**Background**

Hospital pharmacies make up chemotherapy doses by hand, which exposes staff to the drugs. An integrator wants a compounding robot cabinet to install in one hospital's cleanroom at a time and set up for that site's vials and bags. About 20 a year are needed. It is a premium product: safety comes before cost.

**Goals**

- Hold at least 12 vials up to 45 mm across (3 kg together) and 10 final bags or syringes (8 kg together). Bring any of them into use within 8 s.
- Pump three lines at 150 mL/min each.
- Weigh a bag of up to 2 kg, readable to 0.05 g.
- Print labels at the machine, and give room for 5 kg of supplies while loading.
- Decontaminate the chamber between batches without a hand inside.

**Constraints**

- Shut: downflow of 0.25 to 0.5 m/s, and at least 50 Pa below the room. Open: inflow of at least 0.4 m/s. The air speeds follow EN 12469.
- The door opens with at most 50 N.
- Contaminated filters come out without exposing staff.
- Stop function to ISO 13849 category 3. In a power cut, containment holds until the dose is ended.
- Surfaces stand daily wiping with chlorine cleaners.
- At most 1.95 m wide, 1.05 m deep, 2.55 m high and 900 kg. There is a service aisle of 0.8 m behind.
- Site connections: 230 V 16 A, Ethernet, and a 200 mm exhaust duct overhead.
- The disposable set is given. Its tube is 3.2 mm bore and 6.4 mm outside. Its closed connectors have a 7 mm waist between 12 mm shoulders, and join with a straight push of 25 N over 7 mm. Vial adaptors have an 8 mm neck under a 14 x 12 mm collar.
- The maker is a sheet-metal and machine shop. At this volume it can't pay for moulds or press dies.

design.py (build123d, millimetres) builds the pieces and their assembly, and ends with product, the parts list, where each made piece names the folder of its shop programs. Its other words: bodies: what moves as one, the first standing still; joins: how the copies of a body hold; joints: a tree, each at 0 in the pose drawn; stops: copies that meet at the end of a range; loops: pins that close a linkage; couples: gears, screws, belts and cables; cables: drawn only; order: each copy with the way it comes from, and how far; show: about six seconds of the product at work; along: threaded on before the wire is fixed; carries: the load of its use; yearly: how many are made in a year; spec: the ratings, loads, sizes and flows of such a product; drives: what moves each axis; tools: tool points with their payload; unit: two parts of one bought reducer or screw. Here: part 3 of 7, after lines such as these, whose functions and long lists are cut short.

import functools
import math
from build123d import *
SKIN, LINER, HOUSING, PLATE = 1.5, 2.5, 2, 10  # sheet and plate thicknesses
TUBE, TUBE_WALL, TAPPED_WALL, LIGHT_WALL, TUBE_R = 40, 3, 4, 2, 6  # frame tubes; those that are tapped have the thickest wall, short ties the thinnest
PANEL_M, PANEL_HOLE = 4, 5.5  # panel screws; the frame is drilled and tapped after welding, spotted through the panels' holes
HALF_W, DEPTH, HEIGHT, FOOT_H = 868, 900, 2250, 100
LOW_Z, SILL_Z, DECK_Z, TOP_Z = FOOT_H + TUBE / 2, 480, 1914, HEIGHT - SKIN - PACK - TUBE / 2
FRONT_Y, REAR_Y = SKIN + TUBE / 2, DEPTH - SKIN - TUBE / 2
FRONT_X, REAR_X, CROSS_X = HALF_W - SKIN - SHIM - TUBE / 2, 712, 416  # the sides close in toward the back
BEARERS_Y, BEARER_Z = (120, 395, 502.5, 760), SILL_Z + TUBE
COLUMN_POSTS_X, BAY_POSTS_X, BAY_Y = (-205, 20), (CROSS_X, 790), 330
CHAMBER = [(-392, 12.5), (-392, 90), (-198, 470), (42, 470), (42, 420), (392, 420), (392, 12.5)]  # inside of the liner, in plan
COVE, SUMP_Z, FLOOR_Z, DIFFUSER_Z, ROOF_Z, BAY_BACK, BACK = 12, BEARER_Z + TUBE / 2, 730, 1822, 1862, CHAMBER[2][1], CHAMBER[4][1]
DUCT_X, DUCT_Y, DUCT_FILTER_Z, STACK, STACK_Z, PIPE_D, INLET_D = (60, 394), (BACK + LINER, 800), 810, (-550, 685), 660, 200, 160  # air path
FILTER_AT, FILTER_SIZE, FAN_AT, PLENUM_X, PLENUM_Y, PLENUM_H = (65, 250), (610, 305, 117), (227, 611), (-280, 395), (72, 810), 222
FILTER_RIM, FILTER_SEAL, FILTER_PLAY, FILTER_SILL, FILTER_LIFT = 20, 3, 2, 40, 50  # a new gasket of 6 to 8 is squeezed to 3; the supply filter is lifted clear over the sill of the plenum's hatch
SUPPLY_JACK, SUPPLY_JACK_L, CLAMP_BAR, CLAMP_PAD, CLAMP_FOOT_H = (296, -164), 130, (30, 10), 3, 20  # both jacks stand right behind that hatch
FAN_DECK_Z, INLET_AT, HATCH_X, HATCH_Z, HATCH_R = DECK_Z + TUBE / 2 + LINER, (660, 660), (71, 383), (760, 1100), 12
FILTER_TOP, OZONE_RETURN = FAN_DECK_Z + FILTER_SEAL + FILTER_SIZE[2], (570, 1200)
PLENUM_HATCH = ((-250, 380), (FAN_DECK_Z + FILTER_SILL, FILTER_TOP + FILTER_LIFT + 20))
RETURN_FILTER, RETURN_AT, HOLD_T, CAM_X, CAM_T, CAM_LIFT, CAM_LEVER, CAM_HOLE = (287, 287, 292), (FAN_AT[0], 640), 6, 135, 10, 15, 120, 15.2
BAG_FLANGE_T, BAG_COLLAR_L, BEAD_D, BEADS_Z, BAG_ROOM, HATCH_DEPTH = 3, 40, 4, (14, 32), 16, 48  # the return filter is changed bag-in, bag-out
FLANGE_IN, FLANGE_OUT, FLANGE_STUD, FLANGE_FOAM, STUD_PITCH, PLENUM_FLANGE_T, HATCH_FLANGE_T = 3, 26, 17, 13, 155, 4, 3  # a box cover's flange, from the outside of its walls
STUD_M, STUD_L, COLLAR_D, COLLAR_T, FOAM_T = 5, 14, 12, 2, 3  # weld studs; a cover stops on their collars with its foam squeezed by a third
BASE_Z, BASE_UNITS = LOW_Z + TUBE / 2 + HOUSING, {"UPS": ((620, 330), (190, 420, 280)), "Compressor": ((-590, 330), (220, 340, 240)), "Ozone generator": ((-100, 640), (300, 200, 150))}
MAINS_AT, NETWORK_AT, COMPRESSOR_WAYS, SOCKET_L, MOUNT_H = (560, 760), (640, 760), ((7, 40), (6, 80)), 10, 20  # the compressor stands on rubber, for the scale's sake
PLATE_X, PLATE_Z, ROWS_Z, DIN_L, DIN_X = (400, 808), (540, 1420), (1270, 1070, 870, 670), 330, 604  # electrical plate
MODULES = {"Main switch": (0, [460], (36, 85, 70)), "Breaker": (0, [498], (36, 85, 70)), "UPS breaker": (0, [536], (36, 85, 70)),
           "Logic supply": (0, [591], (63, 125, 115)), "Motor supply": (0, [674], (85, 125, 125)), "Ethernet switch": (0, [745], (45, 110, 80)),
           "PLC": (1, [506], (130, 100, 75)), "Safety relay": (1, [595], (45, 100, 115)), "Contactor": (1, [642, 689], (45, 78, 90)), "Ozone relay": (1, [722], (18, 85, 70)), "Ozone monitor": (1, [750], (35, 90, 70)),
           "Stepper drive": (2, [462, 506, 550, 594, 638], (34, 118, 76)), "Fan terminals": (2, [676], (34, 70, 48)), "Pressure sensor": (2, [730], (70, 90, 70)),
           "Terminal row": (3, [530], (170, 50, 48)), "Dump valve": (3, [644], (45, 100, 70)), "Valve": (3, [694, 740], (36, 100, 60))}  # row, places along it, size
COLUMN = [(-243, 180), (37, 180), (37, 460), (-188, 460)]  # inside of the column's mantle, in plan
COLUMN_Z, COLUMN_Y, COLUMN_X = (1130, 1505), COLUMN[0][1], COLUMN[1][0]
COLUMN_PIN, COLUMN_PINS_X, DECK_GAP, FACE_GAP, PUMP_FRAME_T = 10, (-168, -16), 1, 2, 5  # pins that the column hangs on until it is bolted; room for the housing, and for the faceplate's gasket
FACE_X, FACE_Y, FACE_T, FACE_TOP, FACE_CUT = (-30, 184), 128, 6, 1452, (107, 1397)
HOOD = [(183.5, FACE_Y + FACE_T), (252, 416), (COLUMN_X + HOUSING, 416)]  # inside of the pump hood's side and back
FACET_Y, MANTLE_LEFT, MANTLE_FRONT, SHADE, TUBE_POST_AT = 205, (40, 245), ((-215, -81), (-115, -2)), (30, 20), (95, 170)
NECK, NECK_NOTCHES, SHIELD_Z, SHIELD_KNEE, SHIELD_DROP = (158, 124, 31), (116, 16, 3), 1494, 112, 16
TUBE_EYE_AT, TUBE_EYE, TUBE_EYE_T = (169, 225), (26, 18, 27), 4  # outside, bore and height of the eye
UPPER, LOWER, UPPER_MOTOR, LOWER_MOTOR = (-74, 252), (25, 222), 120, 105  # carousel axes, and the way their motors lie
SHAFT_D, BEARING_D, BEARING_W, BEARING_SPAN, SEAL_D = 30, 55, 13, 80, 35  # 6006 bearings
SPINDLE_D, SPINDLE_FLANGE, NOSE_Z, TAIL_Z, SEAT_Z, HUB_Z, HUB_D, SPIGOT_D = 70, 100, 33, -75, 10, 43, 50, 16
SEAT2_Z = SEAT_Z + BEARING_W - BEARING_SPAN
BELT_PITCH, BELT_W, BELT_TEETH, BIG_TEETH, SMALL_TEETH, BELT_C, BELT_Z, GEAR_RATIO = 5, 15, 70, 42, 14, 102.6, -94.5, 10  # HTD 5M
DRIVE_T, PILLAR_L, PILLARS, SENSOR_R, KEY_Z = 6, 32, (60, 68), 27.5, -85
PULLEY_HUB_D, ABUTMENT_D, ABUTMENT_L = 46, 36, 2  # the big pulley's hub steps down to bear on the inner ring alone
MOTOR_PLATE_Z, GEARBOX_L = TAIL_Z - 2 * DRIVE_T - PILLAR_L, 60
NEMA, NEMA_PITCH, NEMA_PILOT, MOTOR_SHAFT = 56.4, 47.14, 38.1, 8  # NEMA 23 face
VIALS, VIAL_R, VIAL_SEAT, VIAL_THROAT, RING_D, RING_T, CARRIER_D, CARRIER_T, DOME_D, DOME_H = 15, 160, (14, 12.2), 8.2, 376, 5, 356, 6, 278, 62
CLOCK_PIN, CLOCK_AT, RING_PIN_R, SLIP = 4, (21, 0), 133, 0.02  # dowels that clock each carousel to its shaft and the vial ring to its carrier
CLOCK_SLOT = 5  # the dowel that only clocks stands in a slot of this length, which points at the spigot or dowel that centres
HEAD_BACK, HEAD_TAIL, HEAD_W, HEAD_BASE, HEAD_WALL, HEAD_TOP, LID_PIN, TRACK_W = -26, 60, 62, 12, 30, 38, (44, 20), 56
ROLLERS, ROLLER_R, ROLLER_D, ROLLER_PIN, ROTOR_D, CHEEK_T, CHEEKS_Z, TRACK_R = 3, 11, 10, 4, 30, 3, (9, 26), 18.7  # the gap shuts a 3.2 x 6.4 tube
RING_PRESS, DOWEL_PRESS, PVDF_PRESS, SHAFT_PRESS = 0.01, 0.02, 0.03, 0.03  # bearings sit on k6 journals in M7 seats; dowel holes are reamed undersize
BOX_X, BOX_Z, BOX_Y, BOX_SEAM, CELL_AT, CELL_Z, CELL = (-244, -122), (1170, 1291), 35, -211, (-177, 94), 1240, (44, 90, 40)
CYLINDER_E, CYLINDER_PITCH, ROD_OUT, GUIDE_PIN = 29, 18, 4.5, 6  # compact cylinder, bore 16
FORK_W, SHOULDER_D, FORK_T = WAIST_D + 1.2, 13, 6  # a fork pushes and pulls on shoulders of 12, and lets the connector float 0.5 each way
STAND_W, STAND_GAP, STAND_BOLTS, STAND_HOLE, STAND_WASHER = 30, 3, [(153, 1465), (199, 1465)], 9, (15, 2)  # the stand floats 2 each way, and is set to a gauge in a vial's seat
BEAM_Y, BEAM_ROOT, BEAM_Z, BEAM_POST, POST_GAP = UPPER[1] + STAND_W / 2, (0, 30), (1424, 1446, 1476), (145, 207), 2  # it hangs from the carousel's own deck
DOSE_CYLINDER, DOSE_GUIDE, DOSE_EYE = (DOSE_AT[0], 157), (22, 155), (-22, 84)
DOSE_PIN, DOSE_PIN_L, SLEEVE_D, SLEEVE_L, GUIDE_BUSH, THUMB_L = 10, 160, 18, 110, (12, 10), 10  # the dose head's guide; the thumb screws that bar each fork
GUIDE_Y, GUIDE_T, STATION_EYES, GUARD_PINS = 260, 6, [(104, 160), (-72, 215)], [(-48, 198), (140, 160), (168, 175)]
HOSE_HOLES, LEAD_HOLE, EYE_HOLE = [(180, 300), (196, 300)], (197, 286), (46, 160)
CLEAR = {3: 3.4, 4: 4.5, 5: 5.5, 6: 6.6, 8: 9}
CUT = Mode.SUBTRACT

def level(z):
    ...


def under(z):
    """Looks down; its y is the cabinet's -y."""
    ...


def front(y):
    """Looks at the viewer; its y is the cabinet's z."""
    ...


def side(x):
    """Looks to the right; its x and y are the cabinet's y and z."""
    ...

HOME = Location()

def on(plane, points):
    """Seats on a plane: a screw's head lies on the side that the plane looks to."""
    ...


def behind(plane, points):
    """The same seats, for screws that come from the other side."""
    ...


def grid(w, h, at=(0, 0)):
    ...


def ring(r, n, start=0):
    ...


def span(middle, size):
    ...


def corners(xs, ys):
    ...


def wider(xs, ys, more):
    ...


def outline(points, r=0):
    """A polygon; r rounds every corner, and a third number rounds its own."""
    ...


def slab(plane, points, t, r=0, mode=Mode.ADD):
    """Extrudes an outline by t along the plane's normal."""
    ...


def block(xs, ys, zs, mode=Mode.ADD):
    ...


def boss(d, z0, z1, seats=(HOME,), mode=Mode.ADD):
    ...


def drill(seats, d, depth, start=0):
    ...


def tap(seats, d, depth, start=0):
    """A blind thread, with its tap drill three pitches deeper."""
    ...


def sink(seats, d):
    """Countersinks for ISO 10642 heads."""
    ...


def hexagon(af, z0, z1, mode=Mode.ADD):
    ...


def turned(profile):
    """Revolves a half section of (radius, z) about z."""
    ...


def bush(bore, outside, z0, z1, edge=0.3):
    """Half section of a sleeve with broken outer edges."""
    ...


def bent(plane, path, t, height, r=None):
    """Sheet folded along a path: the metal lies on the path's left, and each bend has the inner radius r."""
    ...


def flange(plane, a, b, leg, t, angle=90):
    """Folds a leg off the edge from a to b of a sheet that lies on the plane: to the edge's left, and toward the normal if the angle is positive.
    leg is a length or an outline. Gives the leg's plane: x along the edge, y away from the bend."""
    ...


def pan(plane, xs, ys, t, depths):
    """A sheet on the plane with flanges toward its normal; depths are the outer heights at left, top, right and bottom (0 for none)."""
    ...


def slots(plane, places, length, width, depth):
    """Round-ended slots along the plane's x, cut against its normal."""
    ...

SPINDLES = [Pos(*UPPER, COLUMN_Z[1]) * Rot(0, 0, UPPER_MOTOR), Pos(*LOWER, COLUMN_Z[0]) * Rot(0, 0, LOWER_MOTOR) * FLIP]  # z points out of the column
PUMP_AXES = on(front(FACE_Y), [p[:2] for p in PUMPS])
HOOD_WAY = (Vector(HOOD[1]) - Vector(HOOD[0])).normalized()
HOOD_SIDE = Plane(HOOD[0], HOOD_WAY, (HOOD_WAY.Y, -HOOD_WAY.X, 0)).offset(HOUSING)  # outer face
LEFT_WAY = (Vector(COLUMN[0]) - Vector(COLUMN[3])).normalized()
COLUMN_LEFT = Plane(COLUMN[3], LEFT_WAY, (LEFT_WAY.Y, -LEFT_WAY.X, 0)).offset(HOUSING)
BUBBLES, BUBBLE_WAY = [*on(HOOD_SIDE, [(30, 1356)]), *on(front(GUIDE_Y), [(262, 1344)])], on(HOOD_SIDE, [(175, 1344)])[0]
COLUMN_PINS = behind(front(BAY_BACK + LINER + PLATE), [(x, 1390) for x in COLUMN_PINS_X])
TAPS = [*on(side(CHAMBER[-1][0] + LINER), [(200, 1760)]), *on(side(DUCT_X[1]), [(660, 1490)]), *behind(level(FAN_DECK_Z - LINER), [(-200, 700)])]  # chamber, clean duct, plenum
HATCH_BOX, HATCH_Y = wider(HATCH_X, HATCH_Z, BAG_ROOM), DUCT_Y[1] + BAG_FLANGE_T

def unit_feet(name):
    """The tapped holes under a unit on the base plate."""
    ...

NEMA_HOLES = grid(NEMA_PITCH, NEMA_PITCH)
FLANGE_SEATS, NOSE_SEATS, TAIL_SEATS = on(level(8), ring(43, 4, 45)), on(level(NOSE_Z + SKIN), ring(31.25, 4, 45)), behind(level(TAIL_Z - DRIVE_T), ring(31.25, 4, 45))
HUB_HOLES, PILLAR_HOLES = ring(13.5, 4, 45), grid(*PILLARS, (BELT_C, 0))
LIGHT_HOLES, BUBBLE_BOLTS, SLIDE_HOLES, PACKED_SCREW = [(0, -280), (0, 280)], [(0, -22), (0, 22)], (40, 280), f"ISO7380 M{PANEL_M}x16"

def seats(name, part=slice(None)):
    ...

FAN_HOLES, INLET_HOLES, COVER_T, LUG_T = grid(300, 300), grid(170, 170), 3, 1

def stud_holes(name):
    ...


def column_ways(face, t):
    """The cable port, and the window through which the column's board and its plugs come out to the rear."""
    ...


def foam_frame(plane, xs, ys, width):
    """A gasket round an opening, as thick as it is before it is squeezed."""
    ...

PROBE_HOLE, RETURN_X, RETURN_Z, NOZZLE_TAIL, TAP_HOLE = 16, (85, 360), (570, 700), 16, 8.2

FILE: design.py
def half_hatch(more):
    """Half way round the return filter's opening, so much further out."""
    x, z = ((b - a) / 2 + more for a, b in (HATCH_X, HATCH_Z))
    return [(0, z), (x, z), (x, -z), (0, -z)]


def make_bag_collar():
    """Half of the collar on which the change bag sits."""
    with BuildPart() as collar:
        bent(level(0), half_hatch(0), HOUSING, BAG_COLLAR_L, HATCH_R)
    return collar.part


BEAD_OUT = HOUSING + BEAD_D / 2


def make_bag_bead():
    """The old bag's cord sits behind the outer bead while the new one is drawn over it to the inner."""
    with BuildPart() as bead:
        with BuildLine() as path:
            FilletPolyline(*half_hatch(BEAD_OUT), radius=HATCH_R + BEAD_OUT)
        with BuildSketch(side(0)):
            with Locations((half_hatch(BEAD_OUT)[0][1], 0)):
                Circle(BEAD_D / 2)
        sweep(path=path.wire())
    return bead.part


def cover_flange(plane, xs, ys, t, studs):
    """The flat ring on which a box cover's walls are welded."""
    slab(plane, corners(*wider(xs, ys, FLANGE_OUT)), t, 8)
    slab(plane, corners(*wider(xs, ys, -FLANGE_IN)), t, mode=CUT)
    stud_holes(studs)


def make_filter_hatch():  # a box over the collar and its rolled-up bag; the corners that the brake leaves open are welded shut
    with BuildPart() as hatch:
        pan(front(HATCH_Y + COLLAR_T + HATCH_FLANGE_T + HATCH_DEPTH), *HATCH_BOX, SKIN, [HATCH_DEPTH] * 4)
    return hatch.part


def make_hatch_flange():
    with BuildPart() as rim:
        cover_flange(front(HATCH_Y + COLLAR_T + HATCH_FLANGE_T), *HATCH_BOX, HATCH_FLANGE_T, "hatch")
    return rim.part


def make_hatch_gasket():
    with BuildPart() as gasket:
        foam_frame(front(HATCH_Y + FOAM_T), *wider(*HATCH_BOX, -FLANGE_IN), FLANGE_FOAM)
    return gasket.part


def hepa(w, d, h):
    """A pleated filter in its frame."""
    block(span(0, w), span(0, d), (0, h))
    for x in range(-int(w / 2) + 30, int(w / 2) - 25, 28):
        block(span(x, 14), span(0, d - 40), (6, h), CUT)


def make_supply_filter():
    with BuildPart() as box:
        hepa(*FILTER_SIZE[:2], FILTER_SIZE[2] + FILTER_SEAL)  # with its own gasket below, as squeezed
    return box.part


def make_return_filter():
    with BuildPart() as box:
        hepa(*RETURN_FILTER[:2], RETURN_FILTER[2] + FILTER_SEAL)  # with its own gasket above, as squeezed
        slab(level(130), corners(span(0, 120), (RETURN_FILTER[1] / 2 - 6, RETURN_FILTER[1] / 2 + 30)), 8, 5)  # handle
        slab(level(130), corners(span(0, 104), (RETURN_FILTER[1] / 2, RETURN_FILTER[1] / 2 + 22)), 8, mode=CUT)
    return box.part


def round_filter(more):
    """The supply filter's sides, so much further out."""
    return span(FILTER_AT[0], FILTER_SIZE[0] + 2 * more), span(FILTER_AT[1], FILTER_SIZE[1] + 2 * more)


def make_filter_well():
    """Half of the throat from the fan deck to the chamber's roof; it slides in the roof's opening until it is welded."""
    x, y = (size / 2 + HOUSING - FILTER_RIM for size in FILTER_SIZE[:2])
    with BuildPart() as well:
        bent(under(-LINER), [(-x, -y), (x, -y), (x, y - HOUSING)], HOUSING, FAN_DECK_Z - LINER - ROOF_Z + 5)
    return well.part


CLAMP_BACK = FILTER_SIZE[1] / 2 + FILTER_PLAY


def make_filter_clamp():
    """A loose bar over each side of the supply filter: its toe hooks into a post, its jack draws its fork down, and it presses at its middle.
    With both bars out, nothing stands over the filter."""
    half, nose = CLAMP_BAR[0] / 2, SUPPLY_JACK[1] - 9
    with BuildPart() as clamp:
        slab(level(0), [(-half, nose, 2), (half, nose, 2), (half, CLAMP_BACK - 1), (8, CLAMP_BACK - 1), (8, CLAMP_BACK + 12), (3, CLAMP_BACK + 20),
                        (-3, CLAMP_BACK + 20), (-8, CLAMP_BACK + 12), (-8, CLAMP_BACK - 1), (-half, CLAMP_BACK - 1)], CLAMP_BAR[1])
        slots(Plane((0, 0, CLAMP_BAR[1]), (0, 1, 0), (0, 0, 1)), [(SUPPLY_JACK[1] - 10, 0)], 20 + CLEAR[8], CLEAR[8], CLAMP_BAR[1])
    return clamp.part


def make_clamp_pad():
    with BuildPart() as pad:
        slab(level(-CLAMP_PAD), corners(span(0, 16), span(0, 30)), CLAMP_PAD, 2)
    return pad.part


def make_clamp_post():
    """Takes a bar's toe, and stops the filter."""
    foot = FAN_DECK_Z - FILTER_TOP - CLAMP_PAD
    with BuildPart() as post:
        face = front(CLAMP_BACK + HOLD_T)
        slab(face, [(-18, foot), (18, foot), (18, CLAMP_BAR[1] + 10, 5), (-18, CLAMP_BAR[1] + 10, 5)], HOLD_T)
        slab(face, corners(span(0, 18), (-4, CLAMP_BAR[1])), HOLD_T, mode=CUT)
    return post.part


def make_clamp_foot():
    """Takes a jack's thread below the hatch's sill, and locates a front corner of the filter."""
    x, y, nose = FILTER_SIZE[0] / 2 + FILTER_PLAY - SUPPLY_JACK[0], -CLAMP_BACK, SUPPLY_JACK[1] - 9
    with BuildPart() as foot:
        slab(level(0), [(-12, nose, 3), (x + 15, nose, 3), (x + 15, y + 45, 3), (x, y + 45, 3), (x, y), (-12, y, 3)], CLAMP_FOOT_H)
        drill([Pos(0, SUPPLY_JACK[1], CLAMP_FOOT_H)], 8, CLAMP_FOOT_H)
    return foot.part


FAN_CABLE = (-130, 760)


def make_fan_deck():
    with BuildPart() as deck:
        slab(level(FAN_DECK_Z - LINER), corners(span(0, 2 * CROSS_X + 20), (FRONT_Y + 5, REAR_Y - 5)), LINER, 5)
        slab(level(FAN_DECK_Z - LINER), corners(*round_filter(-FILTER_RIM)), LINER, mode=CUT)
        drill(TAPS[2:], TAP_HOLE, LINER)
        drill([Pos(*FAN_AT, FAN_DECK_Z)], 220, LINER)
        drill([Pos(*FAN_CABLE, FAN_DECK_Z)], 12, LINER)
    return deck.part


def make_plenum():  # the corners that the brake leaves open are welded shut
    with BuildPart() as plenum:
        pan(under(FAN_DECK_Z + COLLAR_T + PLENUM_FLANGE_T + PLENUM_H), PLENUM_X, (-PLENUM_Y[1], -PLENUM_Y[0]), SKIN, [PLENUM_H] * 4)
        slab(front(PLENUM_Y[0] + SKIN), corners(*PLENUM_HATCH), SKIN, 5, CUT)
    return plenum.part


def make_plenum_flange():
    """Stiff enough for its studs to draw the thinner deck flat against it."""
    with BuildPart() as rim:
        cover_flange(level(FAN_DECK_Z + COLLAR_T), PLENUM_X, PLENUM_Y, PLENUM_FLANGE_T, "plenum")
    return rim.part


def make_plenum_hatch():
    """Behind the header: the supply filter is changed through it."""
    (x0, x1), (z0, z1) = PLENUM_HATCH
    with BuildPart() as hatch:
        slab(front(PLENUM_Y[0] - COLLAR_T), corners((x0 - 12, x1 + 12), (z0 - 25, z1 + 25)), HOUSING, 5)
        stud_holes("front hatch")
    return hatch.part


def make_plenum_hatch_gasket():
    with BuildPart() as gasket:
        foam_frame(front(PLENUM_Y[0]), *PLENUM_HATCH, 10)
    return gasket.part


def make_plenum_gasket():
    with BuildPart() as gasket:
        foam_frame(level(FAN_DECK_Z), *wider(PLENUM_X, PLENUM_Y, -FLANGE_IN), FLANGE_FOAM)
    return gasket.part


def make_supply_fan():
    with BuildPart() as fan:
        slab(level(0), corners(span(0, 330), span(0, 330)), 3, 10)
        turned([(100, 3), (104, 3), (104, 30), (140, 45), (140, 48), (100, 34)])  # inlet ring and shroud
        turned([(0, 120), (140, 120), (140, 123), (55, 123), (55, 190), (0, 190)])  # back disc and motor
        with Locations((0, 0, 82)), PolarLocations(122, 7):
            Box(46, 2, 80, rotation=(0, 0, 50))
        drill([Pos(0, 0, 3)], 200, 3)
        block(span(0, 326), span(0, 30), (190, 196))
        for x in (-160, 160):
            block(span(x, 6), span(0, 30), (3, 190))
        turned(corners((112, 122), (-COLLAR_T, 0)))  # its gasket, as squeezed
        drill(on(level(3), FAN_HOLES), CLEAR[6], 3)
    return fan.part


PIPE_WALL, SPIGOT_L, PIPE_GAP, CLAMP_BAND, BRACKET_T, STACK_POST = 2, 45, 10, 60, 6, (-CROSS_X, BEARERS_Y[2])
STACK_UNITS = {"Exhaust filter": (810, 460), "Ozone catalyst": (1280, 180), "Exhaust fan": (1470, 260), "Exhaust damper": (1740, 140)}  # foot and height; with its clamps open, each slides off its bracket to the rear

INLET_L, EXHAUST_BOX, STACK_D = 130, (span(0, 308), (-138, 322)), 280
TEST_PORT = Pos(-110, EXHAUST_BOX[1][1], 395) * Rot(-90, 0, 0)  # on the exhaust filter's clean side
PIPE_Z = (sum(STACK_UNITS["Exhaust damper"]) + PIPE_GAP, HEIGHT + 40)


def pipe(length, mitre=False):
    """Duct pipe from z = 0 up; a mitre runs through the axis at z = 0."""
    turned(corners((PIPE_D / 2 - PIPE_WALL, PIPE_D / 2), (-PIPE_D * mitre, length)))
    if mitre:
        split(bisect_by=Plane((0, 0, 0), z_dir=(-1, 0, 1)))


def make_exhaust_branch():
    with BuildPart() as branch:
        pipe(DUCT_X[0] - STACK[0], True)
    return branch.part


def make_exhaust_riser():
    with BuildPart() as riser:
        pipe(STACK_UNITS["Exhaust filter"][0] - PIPE_GAP - STACK_Z, True)
    return riser.part


def make_pipe_saddle():
    """Carries the exhaust's elbow on the cross rail."""
    with BuildPart() as saddle:
        face = side(-CROSS_X - 3)
        half = [(45, SILL_Z + TUBE / 2), (45, SUMP_Z + 5), (95, SUMP_Z + 30), (95, STACK_Z - 50)]
        slab(face, [(STACK[1] + y, z) for y, z in half] + [(STACK[1] - y, z) for y, z in half[::-1]], 6)
        boss(PIPE_D, 0, 6, on(face, [(STACK[1], STACK_Z)]), CUT)
    return saddle.part


def make_exhaust_spigot():
    with BuildPart() as spigot:
        pipe(PIPE_Z[1] - PIPE_Z[0])
    return spigot.part


def make_spigot_flange():  # closes the roof round the spigot
    with BuildPart() as collar:
        turned(corners((PIPE_D / 2 + 0.1, PIPE_D / 2 + 12), (-HOUSING, 0)))
    return collar.part


def make_stack_bracket():
    """A fork from a post, on which a unit's shoulder rests."""
    x, y, r, rim = STACK_POST[0] - STACK[0], STACK_POST[1] - STACK[1], PIPE_D / 2 + 2, PIPE_D / 2 + 22
    with BuildPart() as bracket:
        slab(level(-BRACKET_T), [(x - 32, y - 20), (x + 30, y - 20), (x + 30, y + 60, 30), (rim, -20, 30), (rim, 50, 8), (-rim, 50, 8), (-rim, -50, 50), (-40, -rim - 6, 50), (x - 32, y + 50, 30)], BRACKET_T)
        drill([HOME], 2 * r, BRACKET_T)
        block((-r, r), (0, 50), (-BRACKET_T, 0), CUT)
        block(span(x, TUBE), span(y, TUBE), (-BRACKET_T, 0), CUT)
    return bracket.part


def inline_unit(height, d):
    """An in-line unit with a spigot at each end, open through."""
    r, top = PIPE_D / 2, height - SPIGOT_L
    turned([(r - 2, 0), (r, 0), (r, SPIGOT_L), (d / 2, SPIGOT_L), (d / 2, top), (r, top), (r, height), (r - 2, height)])


def make_duct_clamp(d):
    """A rubber sleeve in a thin steel band, sprung open round the gap between two spigots and drawn shut by two screws."""
    with BuildPart() as clamp:
        turned(bush(d, d + 8, -CLAMP_BAND / 2, CLAMP_BAND / 2, 1))
        block((-6, 6), (d / 2 + 2, d / 2 + 22), span(0, CLAMP_BAND - 8))
        boss(10, -12, 12, on(side(0), [(d / 2 + 14, z) for z in (-15, 15)]))
    return clamp.part


def make_inlet_filter():
    with BuildPart() as cartridge:
        r = INLET_D / 2
        turned([(r - 2, 0), (r, 0), (r, 35), (100, 35), (100, 160), (0, 160), (0, 150), (r - 2, 150)])
    return cartridge.part


def make_exhaust_filter():
    with BuildPart() as box:
        height = STACK_UNITS["Exhaust filter"][1]
        block(*EXHAUST_BOX, (SPIGOT_L, height - SPIGOT_L))
        drill([Pos(0, 0, height)], PIPE_D - 4, height)
        inline_unit(height, PIPE_D + 40)
        drill([TEST_PORT], 5, 6)
    return box.part


def make_ozone_catalyst():
    with BuildPart() as can:
        inline_unit(STACK_UNITS["Ozone catalyst"][1], STACK_D)
    return can.part


def make_exhaust_fan():
    with BuildPart() as fan:
        inline_unit(STACK_UNITS["Exhaust fan"][1], STACK_D)
        block((130, 180), (-40, 40), (100, 160))  # terminal box
    return fan.part


def make_exhaust_damper():
    with BuildPart() as damper:
        inline_unit(STACK_UNITS["Exhaust damper"][1], PIPE_D + 40)
        block((105, 170), (-35, 35), (48, 92))  # spring-return actuator
        block(span(0, PIPE_D - 2), (-1, 1), (25, 115))  # blade, open
    return damper.part


def make_inlet_damper():
    with BuildPart() as damper:
        slab(level(COLLAR_T), corners(span(0, 200), span(0, 200)), 2, 8)
        boss(INLET_D + 20, 0, COLLAR_T)  # its gasket, as squeezed
        boss(INLET_D, 0, INLET_L)
        block((75, 150), (-35, 35), (40, 96))  # spring-return actuator
        boss(INLET_D - 4, 0, INLET_L, mode=CUT)
        block(span(0, INLET_D - 2), (-1, 1), (23, 113))  # blade, open
        boss(CLEAR[6], 0, STUD_L, on(level(0), INLET_HOLES), CUT)
    return damper.part


def make_bay_fan():
    with BuildPart() as fan:
        slab(level(0), corners((-60, 60), (-60, 60)), 25, 6)
        drill([Pos(0, 0, 25)], 114, 22)
        drill([Pos(0, 0, 3)], 110, 3)
        boss(44, 0, 23)
        with Locations((0, 0, 13)), PolarLocations(37, 7):
            Box(34, 22, 1.5, rotation=(40, 0, 0))
        block(span(0, 116), span(0, 6), (0, 3))
        drill(on(level(25), grid(105, 105)), CLEAR[4], 25)
    return fan.part


# ======================================================================== electrics
def base_unit(name):
    """A cased unit that stands on the base plate, with vents, and tapped holes below."""
    w, d, h = BASE_UNITS[name][1]
    slab(level(0), corners(span(0, w), span(0, d)), h, 10)
    for z in range(40, h - 30, 20):
        block(span(0, w - 60), (-d / 2, 2 - d / 2), span(z, 6), CUT)
    drill(unit_feet(name), 5, 10)


def make_ups():
    with BuildPart() as ups:
        base_unit("UPS")
    return ups.part


def make_compressor():
    with BuildPart() as compressor:
        base_unit("Compressor")
        for d, y in COMPRESSOR_WAYS:
            drill([Pos(0, y, BASE_UNITS["Compressor"][1][2])], d, SOCKET_L)
    return compressor.part


def make_rubber_mount():
    with BuildPart() as mount:
        boss(18, -MOUNT_H, 0)
        boss(5, -MOUNT_H - 8, -MOUNT_H)
        drill([HOME], 5, 7)
    return mount.part


def make_ozone_generator():
    with BuildPart() as generator:
        base_unit("Ozone generator")
    return generator.part


def make_gland(d):
    """M20, closed on a cable of diameter d."""
    with BuildPart() as gland:
        turned([(d / 2, -10), (10, -10), (10, 0), (11, 0), (11, 20), (8, 26), (d / 2, 26)])
        hexagon(24, 0, 5)
        drill([Pos(0, 0, 5)], d, 5)
    return gland.part


def make_earth_lug():
    """Crimped ring terminal; its wire leaves along x."""
    with BuildPart() as lug:
        boss(9.5, 0, LUG_T)
        block((0, 9), (-2.8, 2.8), (0, LUG_T))
        boss(6.7, 8.3, 21.8, on(side(0), [(0, 2.8)]))
        boss(5.3, 0, LUG_T, mode=CUT)
    return lug.part


WAY_ABOVE = 95  # each row has a cable slot above it


def make_electrical_plate():
    with BuildPart() as plate:
        slab(front(BAY_Y + HOUSING), corners(PLATE_X, PLATE_Z), HOUSING, 5)
        slots(front(BAY_Y), [(DIN_X, z + WAY_ABOVE) for z in ROWS_Z], DIN_L - 4, 30, HOUSING)
        drill(seats("Plate screw"), PANEL_HOLE, HOUSING)
        drill(seats("Rail screw"), CLEAR[5], HOUSING, 1)
    return plate.part


def make_din_rail():  # EN 60715 TH 35 x 7.5
    with BuildPart() as rail:
        half = [(13.5, 0), (13.5, 6.5), (17.5, 6.5), (17.5, 7.5), (12.5, 7.5), (12.5, 1)]
        slab(side(-DIN_L / 2), half + [(-y, z) for y, z in half[::-1]], DIN_L)
        drill(on(level(1), [(k * (DIN_L / 2 - 10), 0) for k in (-1, 1)]), CLEAR[5], 1)
    return rail.part


def make_module(name):
    """A unit for the DIN rail, with terminal steps above and below and two sprung hooks behind."""
    w, h, d = MODULES[name][2]
    with BuildPart() as module:
        half = [(17.6, 7.5), (17.6, 6.4), (17, 6.4), (17.8, 4), (19, 4), (19, 7.5), (h / 2, 7.5), (h / 2, d - 16), (h / 2 - 12, d - 16), (h / 2 - 12, d)]
        slab(side(-w / 2), half + [(-y, z) for y, z in half[::-1]], w)
        ways = max(2, min(8, w // 12))
        drill(on(level(d - 16), [((k + 0.5) * w / ways - w / 2, y) for k in range(ways) for y in (6 - h / 2, h / 2 - 6)]), 5, 4)
    return module.part


# ======================================================================== column: a welded cage under a folded housing
DECK_LEFT = [(x - DECK_GAP / LEFT_WAY.Y, y) for x, y in (COLUMN[3], COLUMN[0])]
DECK_NOSE = tuple(Vector(HOOD[0]) + HOOD_WAY * (FACE_GAP / HOOD_WAY.Y))[:2]
BACK_PLATE_X, INNER_PLATE_X, CELL_WINDOW = (-184, 28), (-238, -34), ((-200, -154), (1190, 1275))
CELL_WAY = on(front(COLUMN_Y), [(CELL_AT[0], CELL_Z + 18)])[0]


def make_back_plate():
    with BuildPart() as plate:
        slab(front(BAY_BACK), corners(BACK_PLATE_X, COLUMN_Z), PLATE)
        column_ways(front(BAY_BACK), PLATE)
        drill(seats("Column bolt"), 8, PLATE, PLATE + LINER)
        drill(COLUMN_PINS, COLUMN_PIN + 0.2, PLATE, PLATE + LINER)
    return plate.part


def make_top_deck():
    with BuildPart() as deck:
        slab(level(COLUMN_Z[1] - PLATE), [DECK_LEFT[0], (*DECK_LEFT[1], 3), (*COLUMN[1], 1), COLUMN[2]], PLATE)
        drill(SPINDLES[:1], SPINDLE_D + 0.2, PLATE)
        drill(seats("Spindle screw", slice(4)), 5, PLATE, 8)
        tap(seats("Mantle screw", slice(4, 10)), 4, 8, HOUSING)
    return deck.part


def make_bottom_deck():
    cheek, back = FACE_X[0], tuple(Vector(HOOD[1]) - HOOD_WAY * (DECK_GAP / HOOD_WAY.Y))[:2]
    with BuildPart() as deck:
        slab(level(COLUMN_Z[0]), [DECK_LEFT[0], (*DECK_LEFT[1], 3), (cheek, COLUMN_Y), (cheek, DECK_NOSE[1]), DECK_NOSE, (*back, 3), (COLUMN_X, back[1]), COLUMN[2]], PLATE)
        drill(SPINDLES[1:], SPINDLE_D + 0.2, PLATE)
        drill(seats("Spindle screw", slice(4, None)), 5, PLATE, 8)
        tap(seats("Mantle screw", slice(4)) + seats("Mantle screw", slice(10, None)), 4, 8, HOUSING)
        below = level(COLUMN_Z[0])
        drill(behind(below, [DOSE_CYLINDER]), 9, PLATE)
        drill(seats("Dose cylinder screw"), CLEAR[4], PLATE)
        drill(behind(below, [DOSE_GUIDE]), SLEEVE_D + 0.2, PLATE)
        drill(behind(below, GUARD_PINS), GUIDE_PIN - DOWEL_PRESS, PLATE)
        drill(behind(below, STATION_EYES), 12, PLATE)
        drill(behind(below, [EYE_HOLE]), 7, PLATE)
    return deck.part


def make_inner_plate():
    with BuildPart() as plate:
        face = front(COLUMN_Y + PLATE)
        slab(face, corners(INNER_PLATE_X, (COLUMN_Z[0] + PLATE, COLUMN_Z[1] - PLATE)), PLATE)
        for xs, zs in (((-213, -59), (1390, 1465)), ((-135, -59), (1170, 1285))):
            slab(face, corners(xs, zs), PLATE, 12, CUT)
        drill(seats("Bracket screw"), 6, PLATE, 12)
        drill([CELL_WAY], 12, PLATE)
    return plate.part


def make_mantle():
    with BuildPart() as mantle:
        bent(level(COLUMN_Z[0]), [(COLUMN_X + HOUSING, COLUMN_Y), COLUMN[0], COLUMN[3]], HOUSING, COLUMN_Z[1] - COLUMN_Z[0])
        block((FACE_X[0] + HOUSING, COLUMN_X + 5), (COLUMN_Y - 5, COLUMN_Y), (COLUMN_Z[0], FACE_TOP - HOUSING), CUT)  # open to the pump hood
        block((FACE_X[0] - 0.5, COLUMN_X), (COLUMN_Y - 5, COLUMN_Y), (COLUMN_Z[0], COLUMN_Z[0] + PLATE), CUT)
        slab(front(COLUMN_Y), corners(*CELL_WINDOW), HOUSING, 3, CUT)
        slab(front(COLUMN_Y), corners(span(MANTLE_FRONT[0][1], SHADE[0]), span(COLUMN_Z[0], 2 * SHADE[1])), HOUSING, 3)  # a tongue that shades the station sensor
        drill(seats("Mantle screw", slice(8)), CLEAR[4], HOUSING)
    return mantle.part


def make_mantle_side():
    back, under_hood = COLUMN[2][1], FACE_TOP - HOUSING
    with BuildPart() as wall:
        slab(side(COLUMN_X), [(COLUMN_Y, under_hood), (HOOD[1][1], under_hood), (HOOD[1][1], COLUMN_Z[0]), (back, COLUMN_Z[0]), (back, COLUMN_Z[1]), (COLUMN_Y, COLUMN_Z[1])], HOUSING)
        drill(seats("Mantle screw", slice(8, 10)), CLEAR[4], HOUSING)
    return wall.part


def hood_x(y):
    """Outer face of the hood's slanted side at a depth."""
    return HOOD_SIDE.origin.X + (y - HOOD_SIDE.origin.Y) * HOOD_WAY.X / HOOD_WAY.Y


def round_post(gap):
    """The coupler beam's post in plan, so much further out."""
    return corners(*wider(BEAM_POST, (BEAM_Y, BEAM_Y + PLATE), gap))


def make_coupler_beam():
    """Runs from the top deck out under the hood, and up through it to carry the vial coupler; the housing has no part in the coupler's place."""
    (x0, x1), (z0, z1, top), deck = BEAM_ROOT, BEAM_Z, COLUMN_Z[1] - PLATE
    with BuildPart() as beam:
        slab(front(BEAM_Y + PLATE), [(x0, deck), (x0, z0, 10), (BEAM_POST[1], z0, 5), (BEAM_POST[1], top, 3), (BEAM_POST[0], top, 3), (BEAM_POST[0], z1, 3), (x1, z1, 5), (x1, deck)], PLATE)
        drill(on(front(BEAM_Y), STAND_BOLTS), 5, PLATE)
    return beam.part


def make_post_seal():
    """Sealant round the beam's post where it passes the hood."""
    with BuildPart() as bead:
        slab(level(FACE_TOP - HOUSING), round_post(POST_GAP), HOUSING, POST_GAP)
        slab(level(FACE_TOP - HOUSING), round_post(0), HOUSING, mode=CUT)
    return bead.part


def make_hood_top():
    y0, back = HOOD[0][1], HOOD[1][1] + HOUSING
    a, b = Vector(FACE_CUT[0], y0), Vector(hood_x(FACET_Y), FACET_Y)
    tip = Vector(FACE_X[1], y0) - a
    along, out, drop = tip.dot((b - a).normalized()), tip.cross((b - a).normalized()).length, FACE_TOP - FACE_CUT[1]
    cheek = FACE_X[0] + 2 * HOUSING
    with BuildPart() as top:
        sheet = level(FACE_TOP - HOUSING)
        a, b = a + (b - a).normalized() * 3, b - (b - a).normalized() * 3
        slab(sheet, [(cheek, y0), (FACE_CUT[0], y0), (a.X, a.Y), (b.X, b.Y), (hood_x(FACET_Y), FACET_Y), (hood_x(back), back, 4), (COLUMN_X + HOUSING, back), (COLUMN_X + HOUSING, COLUMN_Y - HOUSING), (cheek, COLUMN_Y - HOUSING)], HOUSING)
        flange(sheet, (cheek, y0), (cheek, COLUMN_Y - HOUSING), FACE_TOP - COLUMN_Z[0] - PLATE - 2 * HOUSING, HOUSING, -90)  # stands on the bottom deck
        length, reach = (b - a).length, math.hypot(out, drop) - 5
        flange(sheet, (b.X, b.Y), (a.X, a.Y), [(0, 0), (length, 0), (length - along + 3, reach), (length - along + 1, reach)], HOUSING, -round(math.degrees(math.atan2(drop, out))))  # the corner facet; the gaps round it are welded shut
        slab(sheet, round_post(POST_GAP), HOUSING, POST_GAP, CUT)
        drill(on(level(FACE_TOP), [*HOSE_HOLES, LEAD_HOLE]), 7, HOUSING)
        drill([Pos(*TUBE_POST_AT, FACE_TOP)], 2 * TUBE_POST[3][0] + 0.2, HOUSING)
    return top.part


def make_hood_side():
    with BuildPart() as wall:
        bent(level(COLUMN_Z[0]), [HOOD[2], HOOD[1], tuple(Vector(HOOD[0]) + HOOD_WAY / 2)[:2]], HOUSING, FACE_TOP - HOUSING - COLUMN_Z[0])
        end = (FACET_Y - HOOD[0][1]) / HOOD_WAY.Y
        slab(HOOD_SIDE, [(-1, FACE_CUT[1] - 3), (end + 3, FACE_TOP), (-1, FACE_TOP)], -HOUSING, mode=CUT)
        drill(seats("Mantle screw", slice(10, None)), CLEAR[4], HOUSING)
        drill(seats("Bubble screw"), CLEAR[3], HOUSING)
        drill([BUBBLES[0], BUBBLE_WAY], 7, HOUSING)
    return wall.part


def pump_frame(y, t, z0):
    """The rim that the faceplate is screwed to, from y back by t."""
    x0, x1, z1 = FACE_X[0] + HOUSING, HOOD[0][0] + (y - HOOD[0][1]) * HOOD_WAY.X / HOOD_WAY.Y, FACE_TOP - HOUSING
    slab(front(y + t), [(x0, z0), (x1, z0), (x1, FACE_CUT[1] - 5), (FACE_CUT[0] - 4, z1), (x0, z1, 3)], t)
    slab(front(y + t), [(14, 1156), (165, 1156), (165, 1278), (171, 1280), (171, 1340), (165, 1342), (165, 1388), (110, 1428), (14, 1428)], t, mode=CUT)


def make_pump_frame():
    with BuildPart() as frame:
        pump_frame(DECK_NOSE[1], PUMP_FRAME_T, COLUMN_Z[0] + PLATE)
        drill(seats("Face screw"), 4, PUMP_FRAME_T, FACE_T + FACE_GAP)
    return frame.part


def make_face_gasket():
    with BuildPart() as gasket:
        pump_frame(FACE_Y + FACE_T, FOAM_T, COLUMN_Z[0])
        drill(seats("Face screw"), CLEAR[4], FOAM_T, FACE_T)
    return gasket.part


def make_deck_seal():
    """Sealant in the gap that lets the housing down over each deck."""
    with BuildPart() as bead:
        slab(COLUMN_LEFT.offset(-HOUSING), corners((0, (Vector(COLUMN[0]) - Vector(COLUMN[3])).length - 3), span(0, PLATE)), -DECK_GAP)
        drill(on(COLUMN_LEFT, [(s, 0) for s in MANTLE_LEFT]), CLEAR[4], HOUSING + DECK_GAP)
    return bead.part


def make_wall_seal():
    """Sealant all round the column where it meets the liner, so that no crevice is left."""
    (z0, z1), (x0, x1), rear, wall, step, hood = COLUMN_Z, BACK_PLATE_X, COLUMN[2][1], COLUMN_X + HOUSING, CHAMBER[3][0], HOOD[1][1] + HOUSING
    left, right, flat = COLUMN_LEFT.origin, HOOD[1][0] - 2, step + COVE + 6
    with BuildPart() as bead:
        slab(level(z0), [(x0, BAY_BACK), (x0, rear), COLUMN[3], (left.X, left.Y), (left.X, BAY_BACK)], z1 - z0)
        slab(level(z0), [(x1, BAY_BACK), (step, BAY_BACK, COVE), (step, BACK, COVE + LINER), (flat, BACK), (flat, hood), (wall, hood), (wall, rear), (x1, rear)], z1 - z0)
        for zs in ((z0 - 3, z0), (z1, z1 + 3)):
            block((left.X, x1 + 2), (BAY_BACK - 4, BAY_BACK), zs)
        block((wall, right), (hood - 4, BACK), (z0 - 3, z0))
        slab(front(BACK), [(flat, FACE_TOP), (right, FACE_TOP), (right, z0), (right - 8, z0), (right - 8, FACE_TOP - 8), (flat, FACE_TOP - 8)], BACK - hood)
    return bead.part


def make_faceplate():
    with BuildPart() as plate:
        slab(front(FACE_Y + FACE_T), [(FACE_X[0], COLUMN_Z[0]), (FACE_X[1], COLUMN_Z[0]), (FACE_X[1], FACE_CUT[1]), (FACE_CUT[0], FACE_TOP), (FACE_X[0], FACE_TOP)], FACE_T, 2)
        drill(seats("Face screw") + seats("Pump housing screw"), CLEAR[4], FACE_T)
        sink(seats("Pump housing screw"), 4)
        drill(PUMP_AXES, ROTOR_D + 0.2, FACE_T)
        drill(seats("Head screw"), 3, FACE_T, HEAD_TOP - 3.2)
    return plate.part


def make_neck():
    with BuildPart() as neck:
        top = COLUMN_Z[1] + NOSE_Z + SKIN
        pan(under(top), span(UPPER[0], NECK[0]), span(-UPPER[1], NECK[1]), SKIN, [NECK[2]] * 4)
        drill([Pos(*UPPER, top)], HUB_D + 2, SKIN)
        drill(seats("Nose screw", slice(4)), CLEAR[4], SKIN)
        for x in span(UPPER[0], NECK_NOTCHES[0]):  # two notches at the foot of its front
            block(span(x, NECK_NOTCHES[1]), span(UPPER[1] - NECK[1] / 2, 2 * SKIN), span(top - NECK[2], 2 * NECK_NOTCHES[2]), CUT)
    return neck.part


def make_draught_shield():
    """Keeps the downflow off the scale's tray."""
    x0, x1, reach = -285, -72, 86
    with BuildPart() as shield:
        sheet = level(SHIELD_Z - LINER)
        slab(sheet, [(x0, SHIELD_KNEE), (x1, SHIELD_KNEE), (FACE_X[0], COLUMN_Y - HOUSING), (COLUMN[0][0], COLUMN_Y - HOUSING)], LINER)
        flange(sheet, (x1, SHIELD_KNEE), (x0, SHIELD_KNEE), [(0, 0), (x1 - x0, 0), (x1 - x0 + 40, reach, 3), (0, reach, 20)], LINER, -SHIELD_DROP)
    return shield.part


def make_tube_guide():
    x0, x1 = 237, 256
    root = round(hood_x(GUIDE_Y + GUIDE_T), 1)
    with BuildPart() as guide:
        face = front(GUIDE_Y + GUIDE_T)
        slab(face, [(x0, 1205), (x1, 1205), (x1, 1305), (275, 1305, 3), (275, 1383, 3), (x1, 1383), (x1, 1480, 20), (243, 1508, 20), (243, 1516), (225, 1516), (225, 1504, 20), (x0, 1477, 20),
                    (x0, 1430), (root, 1430), (root, 1410), (x0, 1410), (x0, 1250), (root, 1250), (root, 1230), (x0, 1230)], GUIDE_T)
        boss(34, 0, GUIDE_T, on(face, [(248, 1194)]))
        boss(22, 0, GUIDE_T, on(face, [(248, 1194)]), CUT)
        drill(seats("Guide screw"), CLEAR[3], GUIDE_T)
        drill(BUBBLES[1:], 7, GUIDE_T)
    return guide.part


TUBE_POST = [(0, -HOUSING), (3.7, -HOUSING), (4, -1.7), (4, 0), (7, 0), (7, 4), (4, 4), (4, 12), (7, 12), (7, 14.5), (5.5, 16), (0, 16)]


def make_tube_post():
    """Leads the set's tube over the hood to the first pump."""
    with BuildPart() as post:
        turned(TUBE_POST)
    return post.part


def make_tube_eye():
    """Stands on the hood in front of the vial coupler, and leads the set's tube down from it."""
    outside, bore, height = TUBE_EYE
    with BuildPart() as eye:
        with BuildSketch(front(TUBE_EYE_T / 2)):
            add(outline([(-7, 0), (7, 0), (7, 3), (3, 6), (3, height), (-3, height), (-3, 6), (-7, 3)]))
            with Locations((0, height)):
                Circle(outside / 2)
                Circle(bore / 2, mode=CUT)
        extrude(amount=TUBE_EYE_T)
    return eye.part


def make_luer_park():
    """Red clip on the guide's tip, where the set's connector waits."""
    with BuildPart() as clip:
        slab(front(8), corners((-10, 24), (-6, 16)), 16, 4)
        block((-9, 9), span(0, GUIDE_T), (-6, 0), CUT)
        drill(on(front(-8), [(12, 7)]), FORK_W, 16)
    return clip.part


def make_bubble_sensor():
    with BuildPart() as sensor:
        slab(level(0), corners((-12, 12), (-30, 30)), 18, 3)
        block((-2.5, 2.5), (-30, 30), (10, 18), CUT)  # the tube's slot
        drill(behind(level(0), BUBBLE_BOLTS), 3, 7)
    return sensor.part


# ======================================================================== carousel spindle, twice
BORE, JOURNAL, BODY, LEAD = (BEARING_D - RING_PRESS) / 2, (SHAFT_D + RING_PRESS) / 2, SPINDLE_D / 2, 0.5
SPINDLE_HOUSING = [(BORE + LEAD, TAIL_Z), (BODY - LEAD, TAIL_Z), (BODY, TAIL_Z + LEAD), (BODY, 0), (SPINDLE_FLANGE / 2 - LEAD, 0), (SPINDLE_FLANGE / 2, LEAD), (SPINDLE_FLANGE / 2, 8 - LEAD), (SPINDLE_FLANGE / 2 - LEAD, 8),
                   (BODY, 8), (BODY, NOSE_Z - LEAD), (BODY - LEAD, NOSE_Z), (BORE + LEAD, NOSE_Z), (BORE, NOSE_Z - LEAD), (BORE, SEAT_Z), (BORE - 3, SEAT_Z), (BORE - 3, SEAT2_Z), (BORE, SEAT2_Z), (BORE, TAIL_Z + LEAD)]
NUT_Z, SHAFT_END = BELT_Z - 8.5, -112
SPINDLE_SHAFT = [(0, SHAFT_END), (JOURNAL - 1.2, SHAFT_END), (JOURNAL, SHAFT_END + 1.2), (JOURNAL, SEAT_Z + BEARING_W), (SEAL_D / 2 - 0.7, SEAT_Z + BEARING_W), (SEAL_D / 2, SEAT_Z + BEARING_W + 2), (SEAL_D / 2, NOSE_Z + 3),
                 (HUB_D / 2 - LEAD, NOSE_Z + 3), (HUB_D / 2, NOSE_Z + 3 + LEAD), (HUB_D / 2, HUB_Z - LEAD), (HUB_D / 2 - LEAD, HUB_Z), (SPIGOT_D / 2, HUB_Z), (SPIGOT_D / 2, HUB_Z + 2.5), (SPIGOT_D / 2 - LEAD, HUB_Z + 3), (0, HUB_Z + 3)]
SPACER = bush(SHAFT_D + 0.2, ABUTMENT_D, SEAT2_Z, SEAT_Z)
KEY = (8, 7, 20, 4)  # DIN 6885: width, height, length, depth in the shaft
SHAFT_SLOT, HUB_T = Plane((*CLOCK_AT, HUB_Z), (*CLOCK_AT, 0), (0, 0, 1)), HUB_Z - NOSE_Z - 3


def make_spindle_housing():
    with BuildPart() as housing:
        turned(SPINDLE_HOUSING)
        drill(FLANGE_SEATS, CLEAR[5], 8)
        tap(NOSE_SEATS, 4, 8, SKIN)
        tap(TAIL_SEATS, 4, 8, DRIVE_T)
    return housing.part


def make_spindle_shaft():
    with BuildPart() as shaft:
        turned(SPINDLE_SHAFT)
        tap(on(level(HUB_Z), HUB_HOLES), 4, 12)
        slots(SHAFT_SLOT, [(0, 0)], CLOCK_SLOT, CLOCK_PIN + SLIP, HUB_T)
        slots(Plane((SHAFT_D / 2 + 1, 0, KEY_Z), (0, 0, 1), (1, 0, 0)), [(0, 0)], KEY[2], KEY[0], KEY[3] + 1)
    return shaft.part


def make_bearing_spacer():
    with BuildPart() as spacer:
        turned(SPACER)
    return spacer.part


def make_race(inside, outside, width):
    """One ring of a sealed ball bearing."""
    with BuildPart() as race:
        turned(corners((inside / 2, outside / 2), (0, width)))
    return race.part


def make_lip_seal(shaft, outside, width):
    with BuildPart() as seal:
        turned([(shaft / 2, width - 2), (shaft / 2 + 1.5, width), (outside / 2, width), (outside / 2, 0), (outside / 2 - 1.5, 0), (outside / 2 - 1.5, width - 1.5), (shaft / 2 + 2, width - 1.5), (shaft / 2 + 1, 2), (shaft / 2, 2)])
    return seal.part


def make_seal_cover():
    with BuildPart() as cover:
        boss(SPINDLE_D + 2, NOSE_Z, NOSE_Z + SKIN)
        drill([Pos(0, 0, NOSE_Z + SKIN)], HUB_D + 2, SKIN)
        drill(NOSE_SEATS, CLEAR[4], SKIN)
    return cover.part


def make_key():
    with BuildPart() as key:
        with BuildSketch(Plane((SHAFT_D / 2 - KEY[3], 0, KEY_Z), (0, 0, 1), (1, 0, 0))):
            SlotOverall(KEY[2], KEY[0])
        extrude(amount=KEY[1])
    return key.part


def make_lock_nut():  # KM6
    with BuildPart() as nut:
        turned(bush(SHAFT_D, 45, NUT_Z - 7, NUT_Z, 1))
        with Locations((0, 0, NUT_Z - 3.5)), PolarLocations(22.5, 4):
            Box(4, 5, 7, mode=CUT)
    return nut.part


def pitch_radius(teeth):
    return teeth * BELT_PITCH / (2 * math.pi)


def toothed(teeth, z):
    """The rim of an HTD 5M pulley, 17 wide about z."""
    tip = pitch_radius(teeth) - 0.57
    with BuildSketch() as rim:
        Circle(tip)
        with PolarLocations(tip, teeth):
            Polygon((-2.16, 1), (-2.16, -1), (0.2, -1.75), (0.2, 1.75), align=None, mode=CUT)
    extrude(level(z - 8.5) * rim.sketch, amount=17)


def make_big_pulley():
    with BuildPart() as pulley:
        toothed(BIG_TEETH, BELT_Z)
        boss(PULLEY_HUB_D, BELT_Z, SEAT2_Z - BEARING_W - ABUTMENT_L)
        boss(ABUTMENT_D, BELT_Z, SEAT2_Z - BEARING_W)
        drill([HOME], SHAFT_D + 0.03, 120)
        block((0, SHAFT_D / 2 + 3.3), span(0, KEY[0]), (-120, 0), CUT)
        drill(behind(level(NUT_Z), [(SENSOR_R, 0)]), 3, 8)
    return pulley.part


def make_small_pulley():
    z = BELT_Z - MOTOR_PLATE_Z
    with BuildPart() as pulley:
        toothed(SMALL_TEETH, z)
        boss(28, z + 8.5, z + 10)
        boss(28, z - 10, z - 8.5)
        boss(18, z - 18, z - 10)
        drill([Pos(0, 0, 40)], 10.02, 40)
        drill(on(side(9), [(0, DRIVE_T + 4.5)]), 4, 6)
    return pulley.part


def belt_point(s, h):
    """The point s along the belt from behind the big pulley, h outside its pitch line."""
    big, small = pitch_radius(BIG_TEETH), pitch_radius(SMALL_TEETH)
    a = math.asin((big - small) / BELT_C)
    wrap, run = big * (math.pi / 2 + a), BELT_C * math.cos(a)
    way, s = (1, s) if s <= BELT_TEETH * BELT_PITCH / 2 else (-1, BELT_TEETH * BELT_PITCH - s)
    if s < wrap:
        x, y = -(big + h) * math.cos(s / big), (big + h) * math.sin(s / big)
    elif s < wrap + run:
        x, y = (big + h) * math.sin(a) + (s - wrap) * math.cos(a), (big + h) * math.cos(a) - (s - wrap) * math.sin(a)
    else:
        turn = math.pi / 2 - a - (s - wrap - run) / small
        x, y = BELT_C + (small + h) * math.cos(turn), (small + h) * math.sin(turn)
    return x, way * y


def make_belt():
    big, small = pitch_radius(BIG_TEETH) + 1.2, pitch_radius(SMALL_TEETH) + 1.2
    a = math.asin((big - small) / BELT_C)
    first, last = (big * math.sin(a), big * math.cos(a)), (BELT_C + small * math.sin(a), small * math.cos(a))
    with BuildPart() as belt:
        with BuildSketch(level(BELT_Z - BELT_W / 2)):
            with BuildLine():
                Line(first, last)
                ThreePointArc(last, (BELT_C + small, 0), (last[0], -last[1]))
                Line((last[0], -last[1]), (first[0], -first[1]))
                ThreePointArc((first[0], -first[1]), (-big, 0), first)
            make_face()
        extrude(amount=BELT_W)
        teeth = [belt_point((k * BELT_PITCH + s) % (BELT_TEETH * BELT_PITCH), h) for k in range(BELT_TEETH) for s, h in ((-1.5, -0.45), (-0.8, -2.5), (0.8, -2.5), (1.5, -0.45))]
        slab(level(BELT_Z - BELT_W / 2), teeth, BELT_W, mode=CUT)
    return belt.part

def make_drive_plate():
    with BuildPart() as plate:
        end, half = BELT_C + PILLARS[0] / 2 + 10, PILLARS[1] / 2 + 8
        slab(level(TAIL_Z - DRIVE_T), [(-BODY, -BODY, BODY - 0.5), (40, -BODY), (60, -half), (end, -half, 8), (end, half, 8), (60, half), (40, BODY), (-BODY, BODY, BODY - 0.5)], DRIVE_T)
        drill([Pos(0, 0, TAIL_Z)], PULLEY_HUB_D + 4, DRIVE_T)
        drill([Pos(BELT_C, 0, TAIL_Z)], 44, DRIVE_T)
        drill(TAIL_SEATS, CLEAR[4], DRIVE_T)
        drill(on(level(TAIL_Z), PILLAR_HOLES), 5, DRIVE_T)
    return plate.part


def make_motor_plate():
    top = level(MOTOR_PLATE_Z + DRIVE_T)
    with BuildPart() as plate:
        start, end, half = BELT_C - PILLARS[0] / 2 - 11, BELT_C + PILLARS[0] / 2 + 11, PILLARS[1] / 2 + 9
        slab(level(MOTOR_PLATE_Z), [(18, -11, 3), (start, -14), (start, -half, 6), (end, -half, 6), (end, half, 6), (start, half, 6), (start, 14), (18, 11, 3)], DRIVE_T)
        drill(on(top, [(BELT_C, 0)]), NEMA_PILOT + 0.2, DRIVE_T)
        drill(on(top, grid(NEMA_PITCH, NEMA_PITCH, (BELT_C, 0))), CLEAR[5], DRIVE_T)
        slots(top, PILLAR_HOLES, 9.5, CLEAR[5], DRIVE_T)  # for the belt's tension
        drill(on(top, [(SENSOR_R, 0)]), 8, DRIVE_T)
    return plate.part


def make_pillar(d, af, length, stud):
    """Hexagon standoff from z = 0 up: a stud below, a thread above."""
    with BuildPart() as pillar:
        hexagon(af, 0, length)
        boss(d, -stud, 0)
        drill([Pos(0, 0, length)], d, min(9, length - 2))
    return pillar.part


def make_barrel_sensor(d, length):
    """Threaded sensor, its face at z = 0 and its lead at -z."""
    with BuildPart() as sensor:
        turned([(0, -length - 5), (d / 4, -length - 5), (d / 2 - 1, -length), (d / 2, -length), (d / 2, -0.5), (d / 2 - 0.5, 0), (0, 0)])
    return sensor.part


def nema_square(z0, z1):
    slab(level(z0), corners(span(0, NEMA), span(0, NEMA)), z1 - z0, 4)


def make_gearbox():
    with BuildPart() as gearbox:
        nema_square(-12, 0)
        nema_square(-GEARBOX_L, 14 - GEARBOX_L)
        boss(54, 14 - GEARBOX_L, -12)
        boss(NEMA_PILOT, 0, 2)
        boss(NEMA_PILOT + 0.1, -GEARBOX_L, 2 - GEARBOX_L, mode=CUT)
        boss(14.2, -GEARBOX_L, 2, mode=CUT)
        boss(44, -36, -8, mode=CUT)
        drill(on(level(0), NEMA_HOLES) + behind(level(-GEARBOX_L), NEMA_HOLES), 5, 10)
    return gearbox.part


def make_gearbox_sun():
    with BuildPart() as sun:
        boss(14, 3 - GEARBOX_L, -36)
        boss(9, -36, -22.1)
        boss(MOTOR_SHAFT, -GEARBOX_L, 21.5 - GEARBOX_L, mode=CUT)
        block((3.5, 5), (-3, 3), (6 - GEARBOX_L, 21.5 - GEARBOX_L))  # for the motor shaft's flat
    return sun.part


def make_gearbox_carrier():
    with BuildPart() as carrier:
        boss(43.8, -22, -8.1)
        boss(16, -35.9, -22, on(level(0), ring(13, 3)))  # planets
        boss(14, -8.1, 3)
        boss(10, 3, 33)
        block((4.5, 6), (-5, 5), (5, 33), CUT)
    return carrier.part


def make_stepper(length):
    """Closed-loop NEMA 23 stepper: flange at z = 0, encoder behind."""
    with BuildPart() as motor:
        nema_square(-length, 0)
        with Locations(*[(x * 1.03, y * 1.03, -5) for x, y in NEMA_HOLES]):
            Box(12, 12, length, align=(Align.CENTER, Align.CENTER, Align.MAX), mode=CUT)
        boss(46, -length - 20, -length)
        boss(NEMA_PILOT, 0, 1.6)
        drill(on(level(0), NEMA_HOLES), 5.2, 5)
        boss(MOTOR_SHAFT + 0.1, -length - 10, 2, mode=CUT)
        boss(36, 10 - length, -10, mode=CUT)
    return motor.part


def make_stepper_rotor(length):
    with BuildPart() as rotor:
        boss(MOTOR_SHAFT, -length - 9.9, 21)
        boss(35.6, 10.1 - length, -10.1)
        block((3.5, 5), (-4, 4), (5, 21), CUT)
    return rotor.part


# ======================================================================== carousels
RING_PINS, PILOT_D = ring(RING_PIN_R, 3, 180 / VIALS)[:2], SPIGOT_D + 0.05
RING_SLOT = Plane((*RING_PINS[1], RING_T), Vector(RING_PINS[0]) - Vector(RING_PINS[1]), (0, 0, 1))
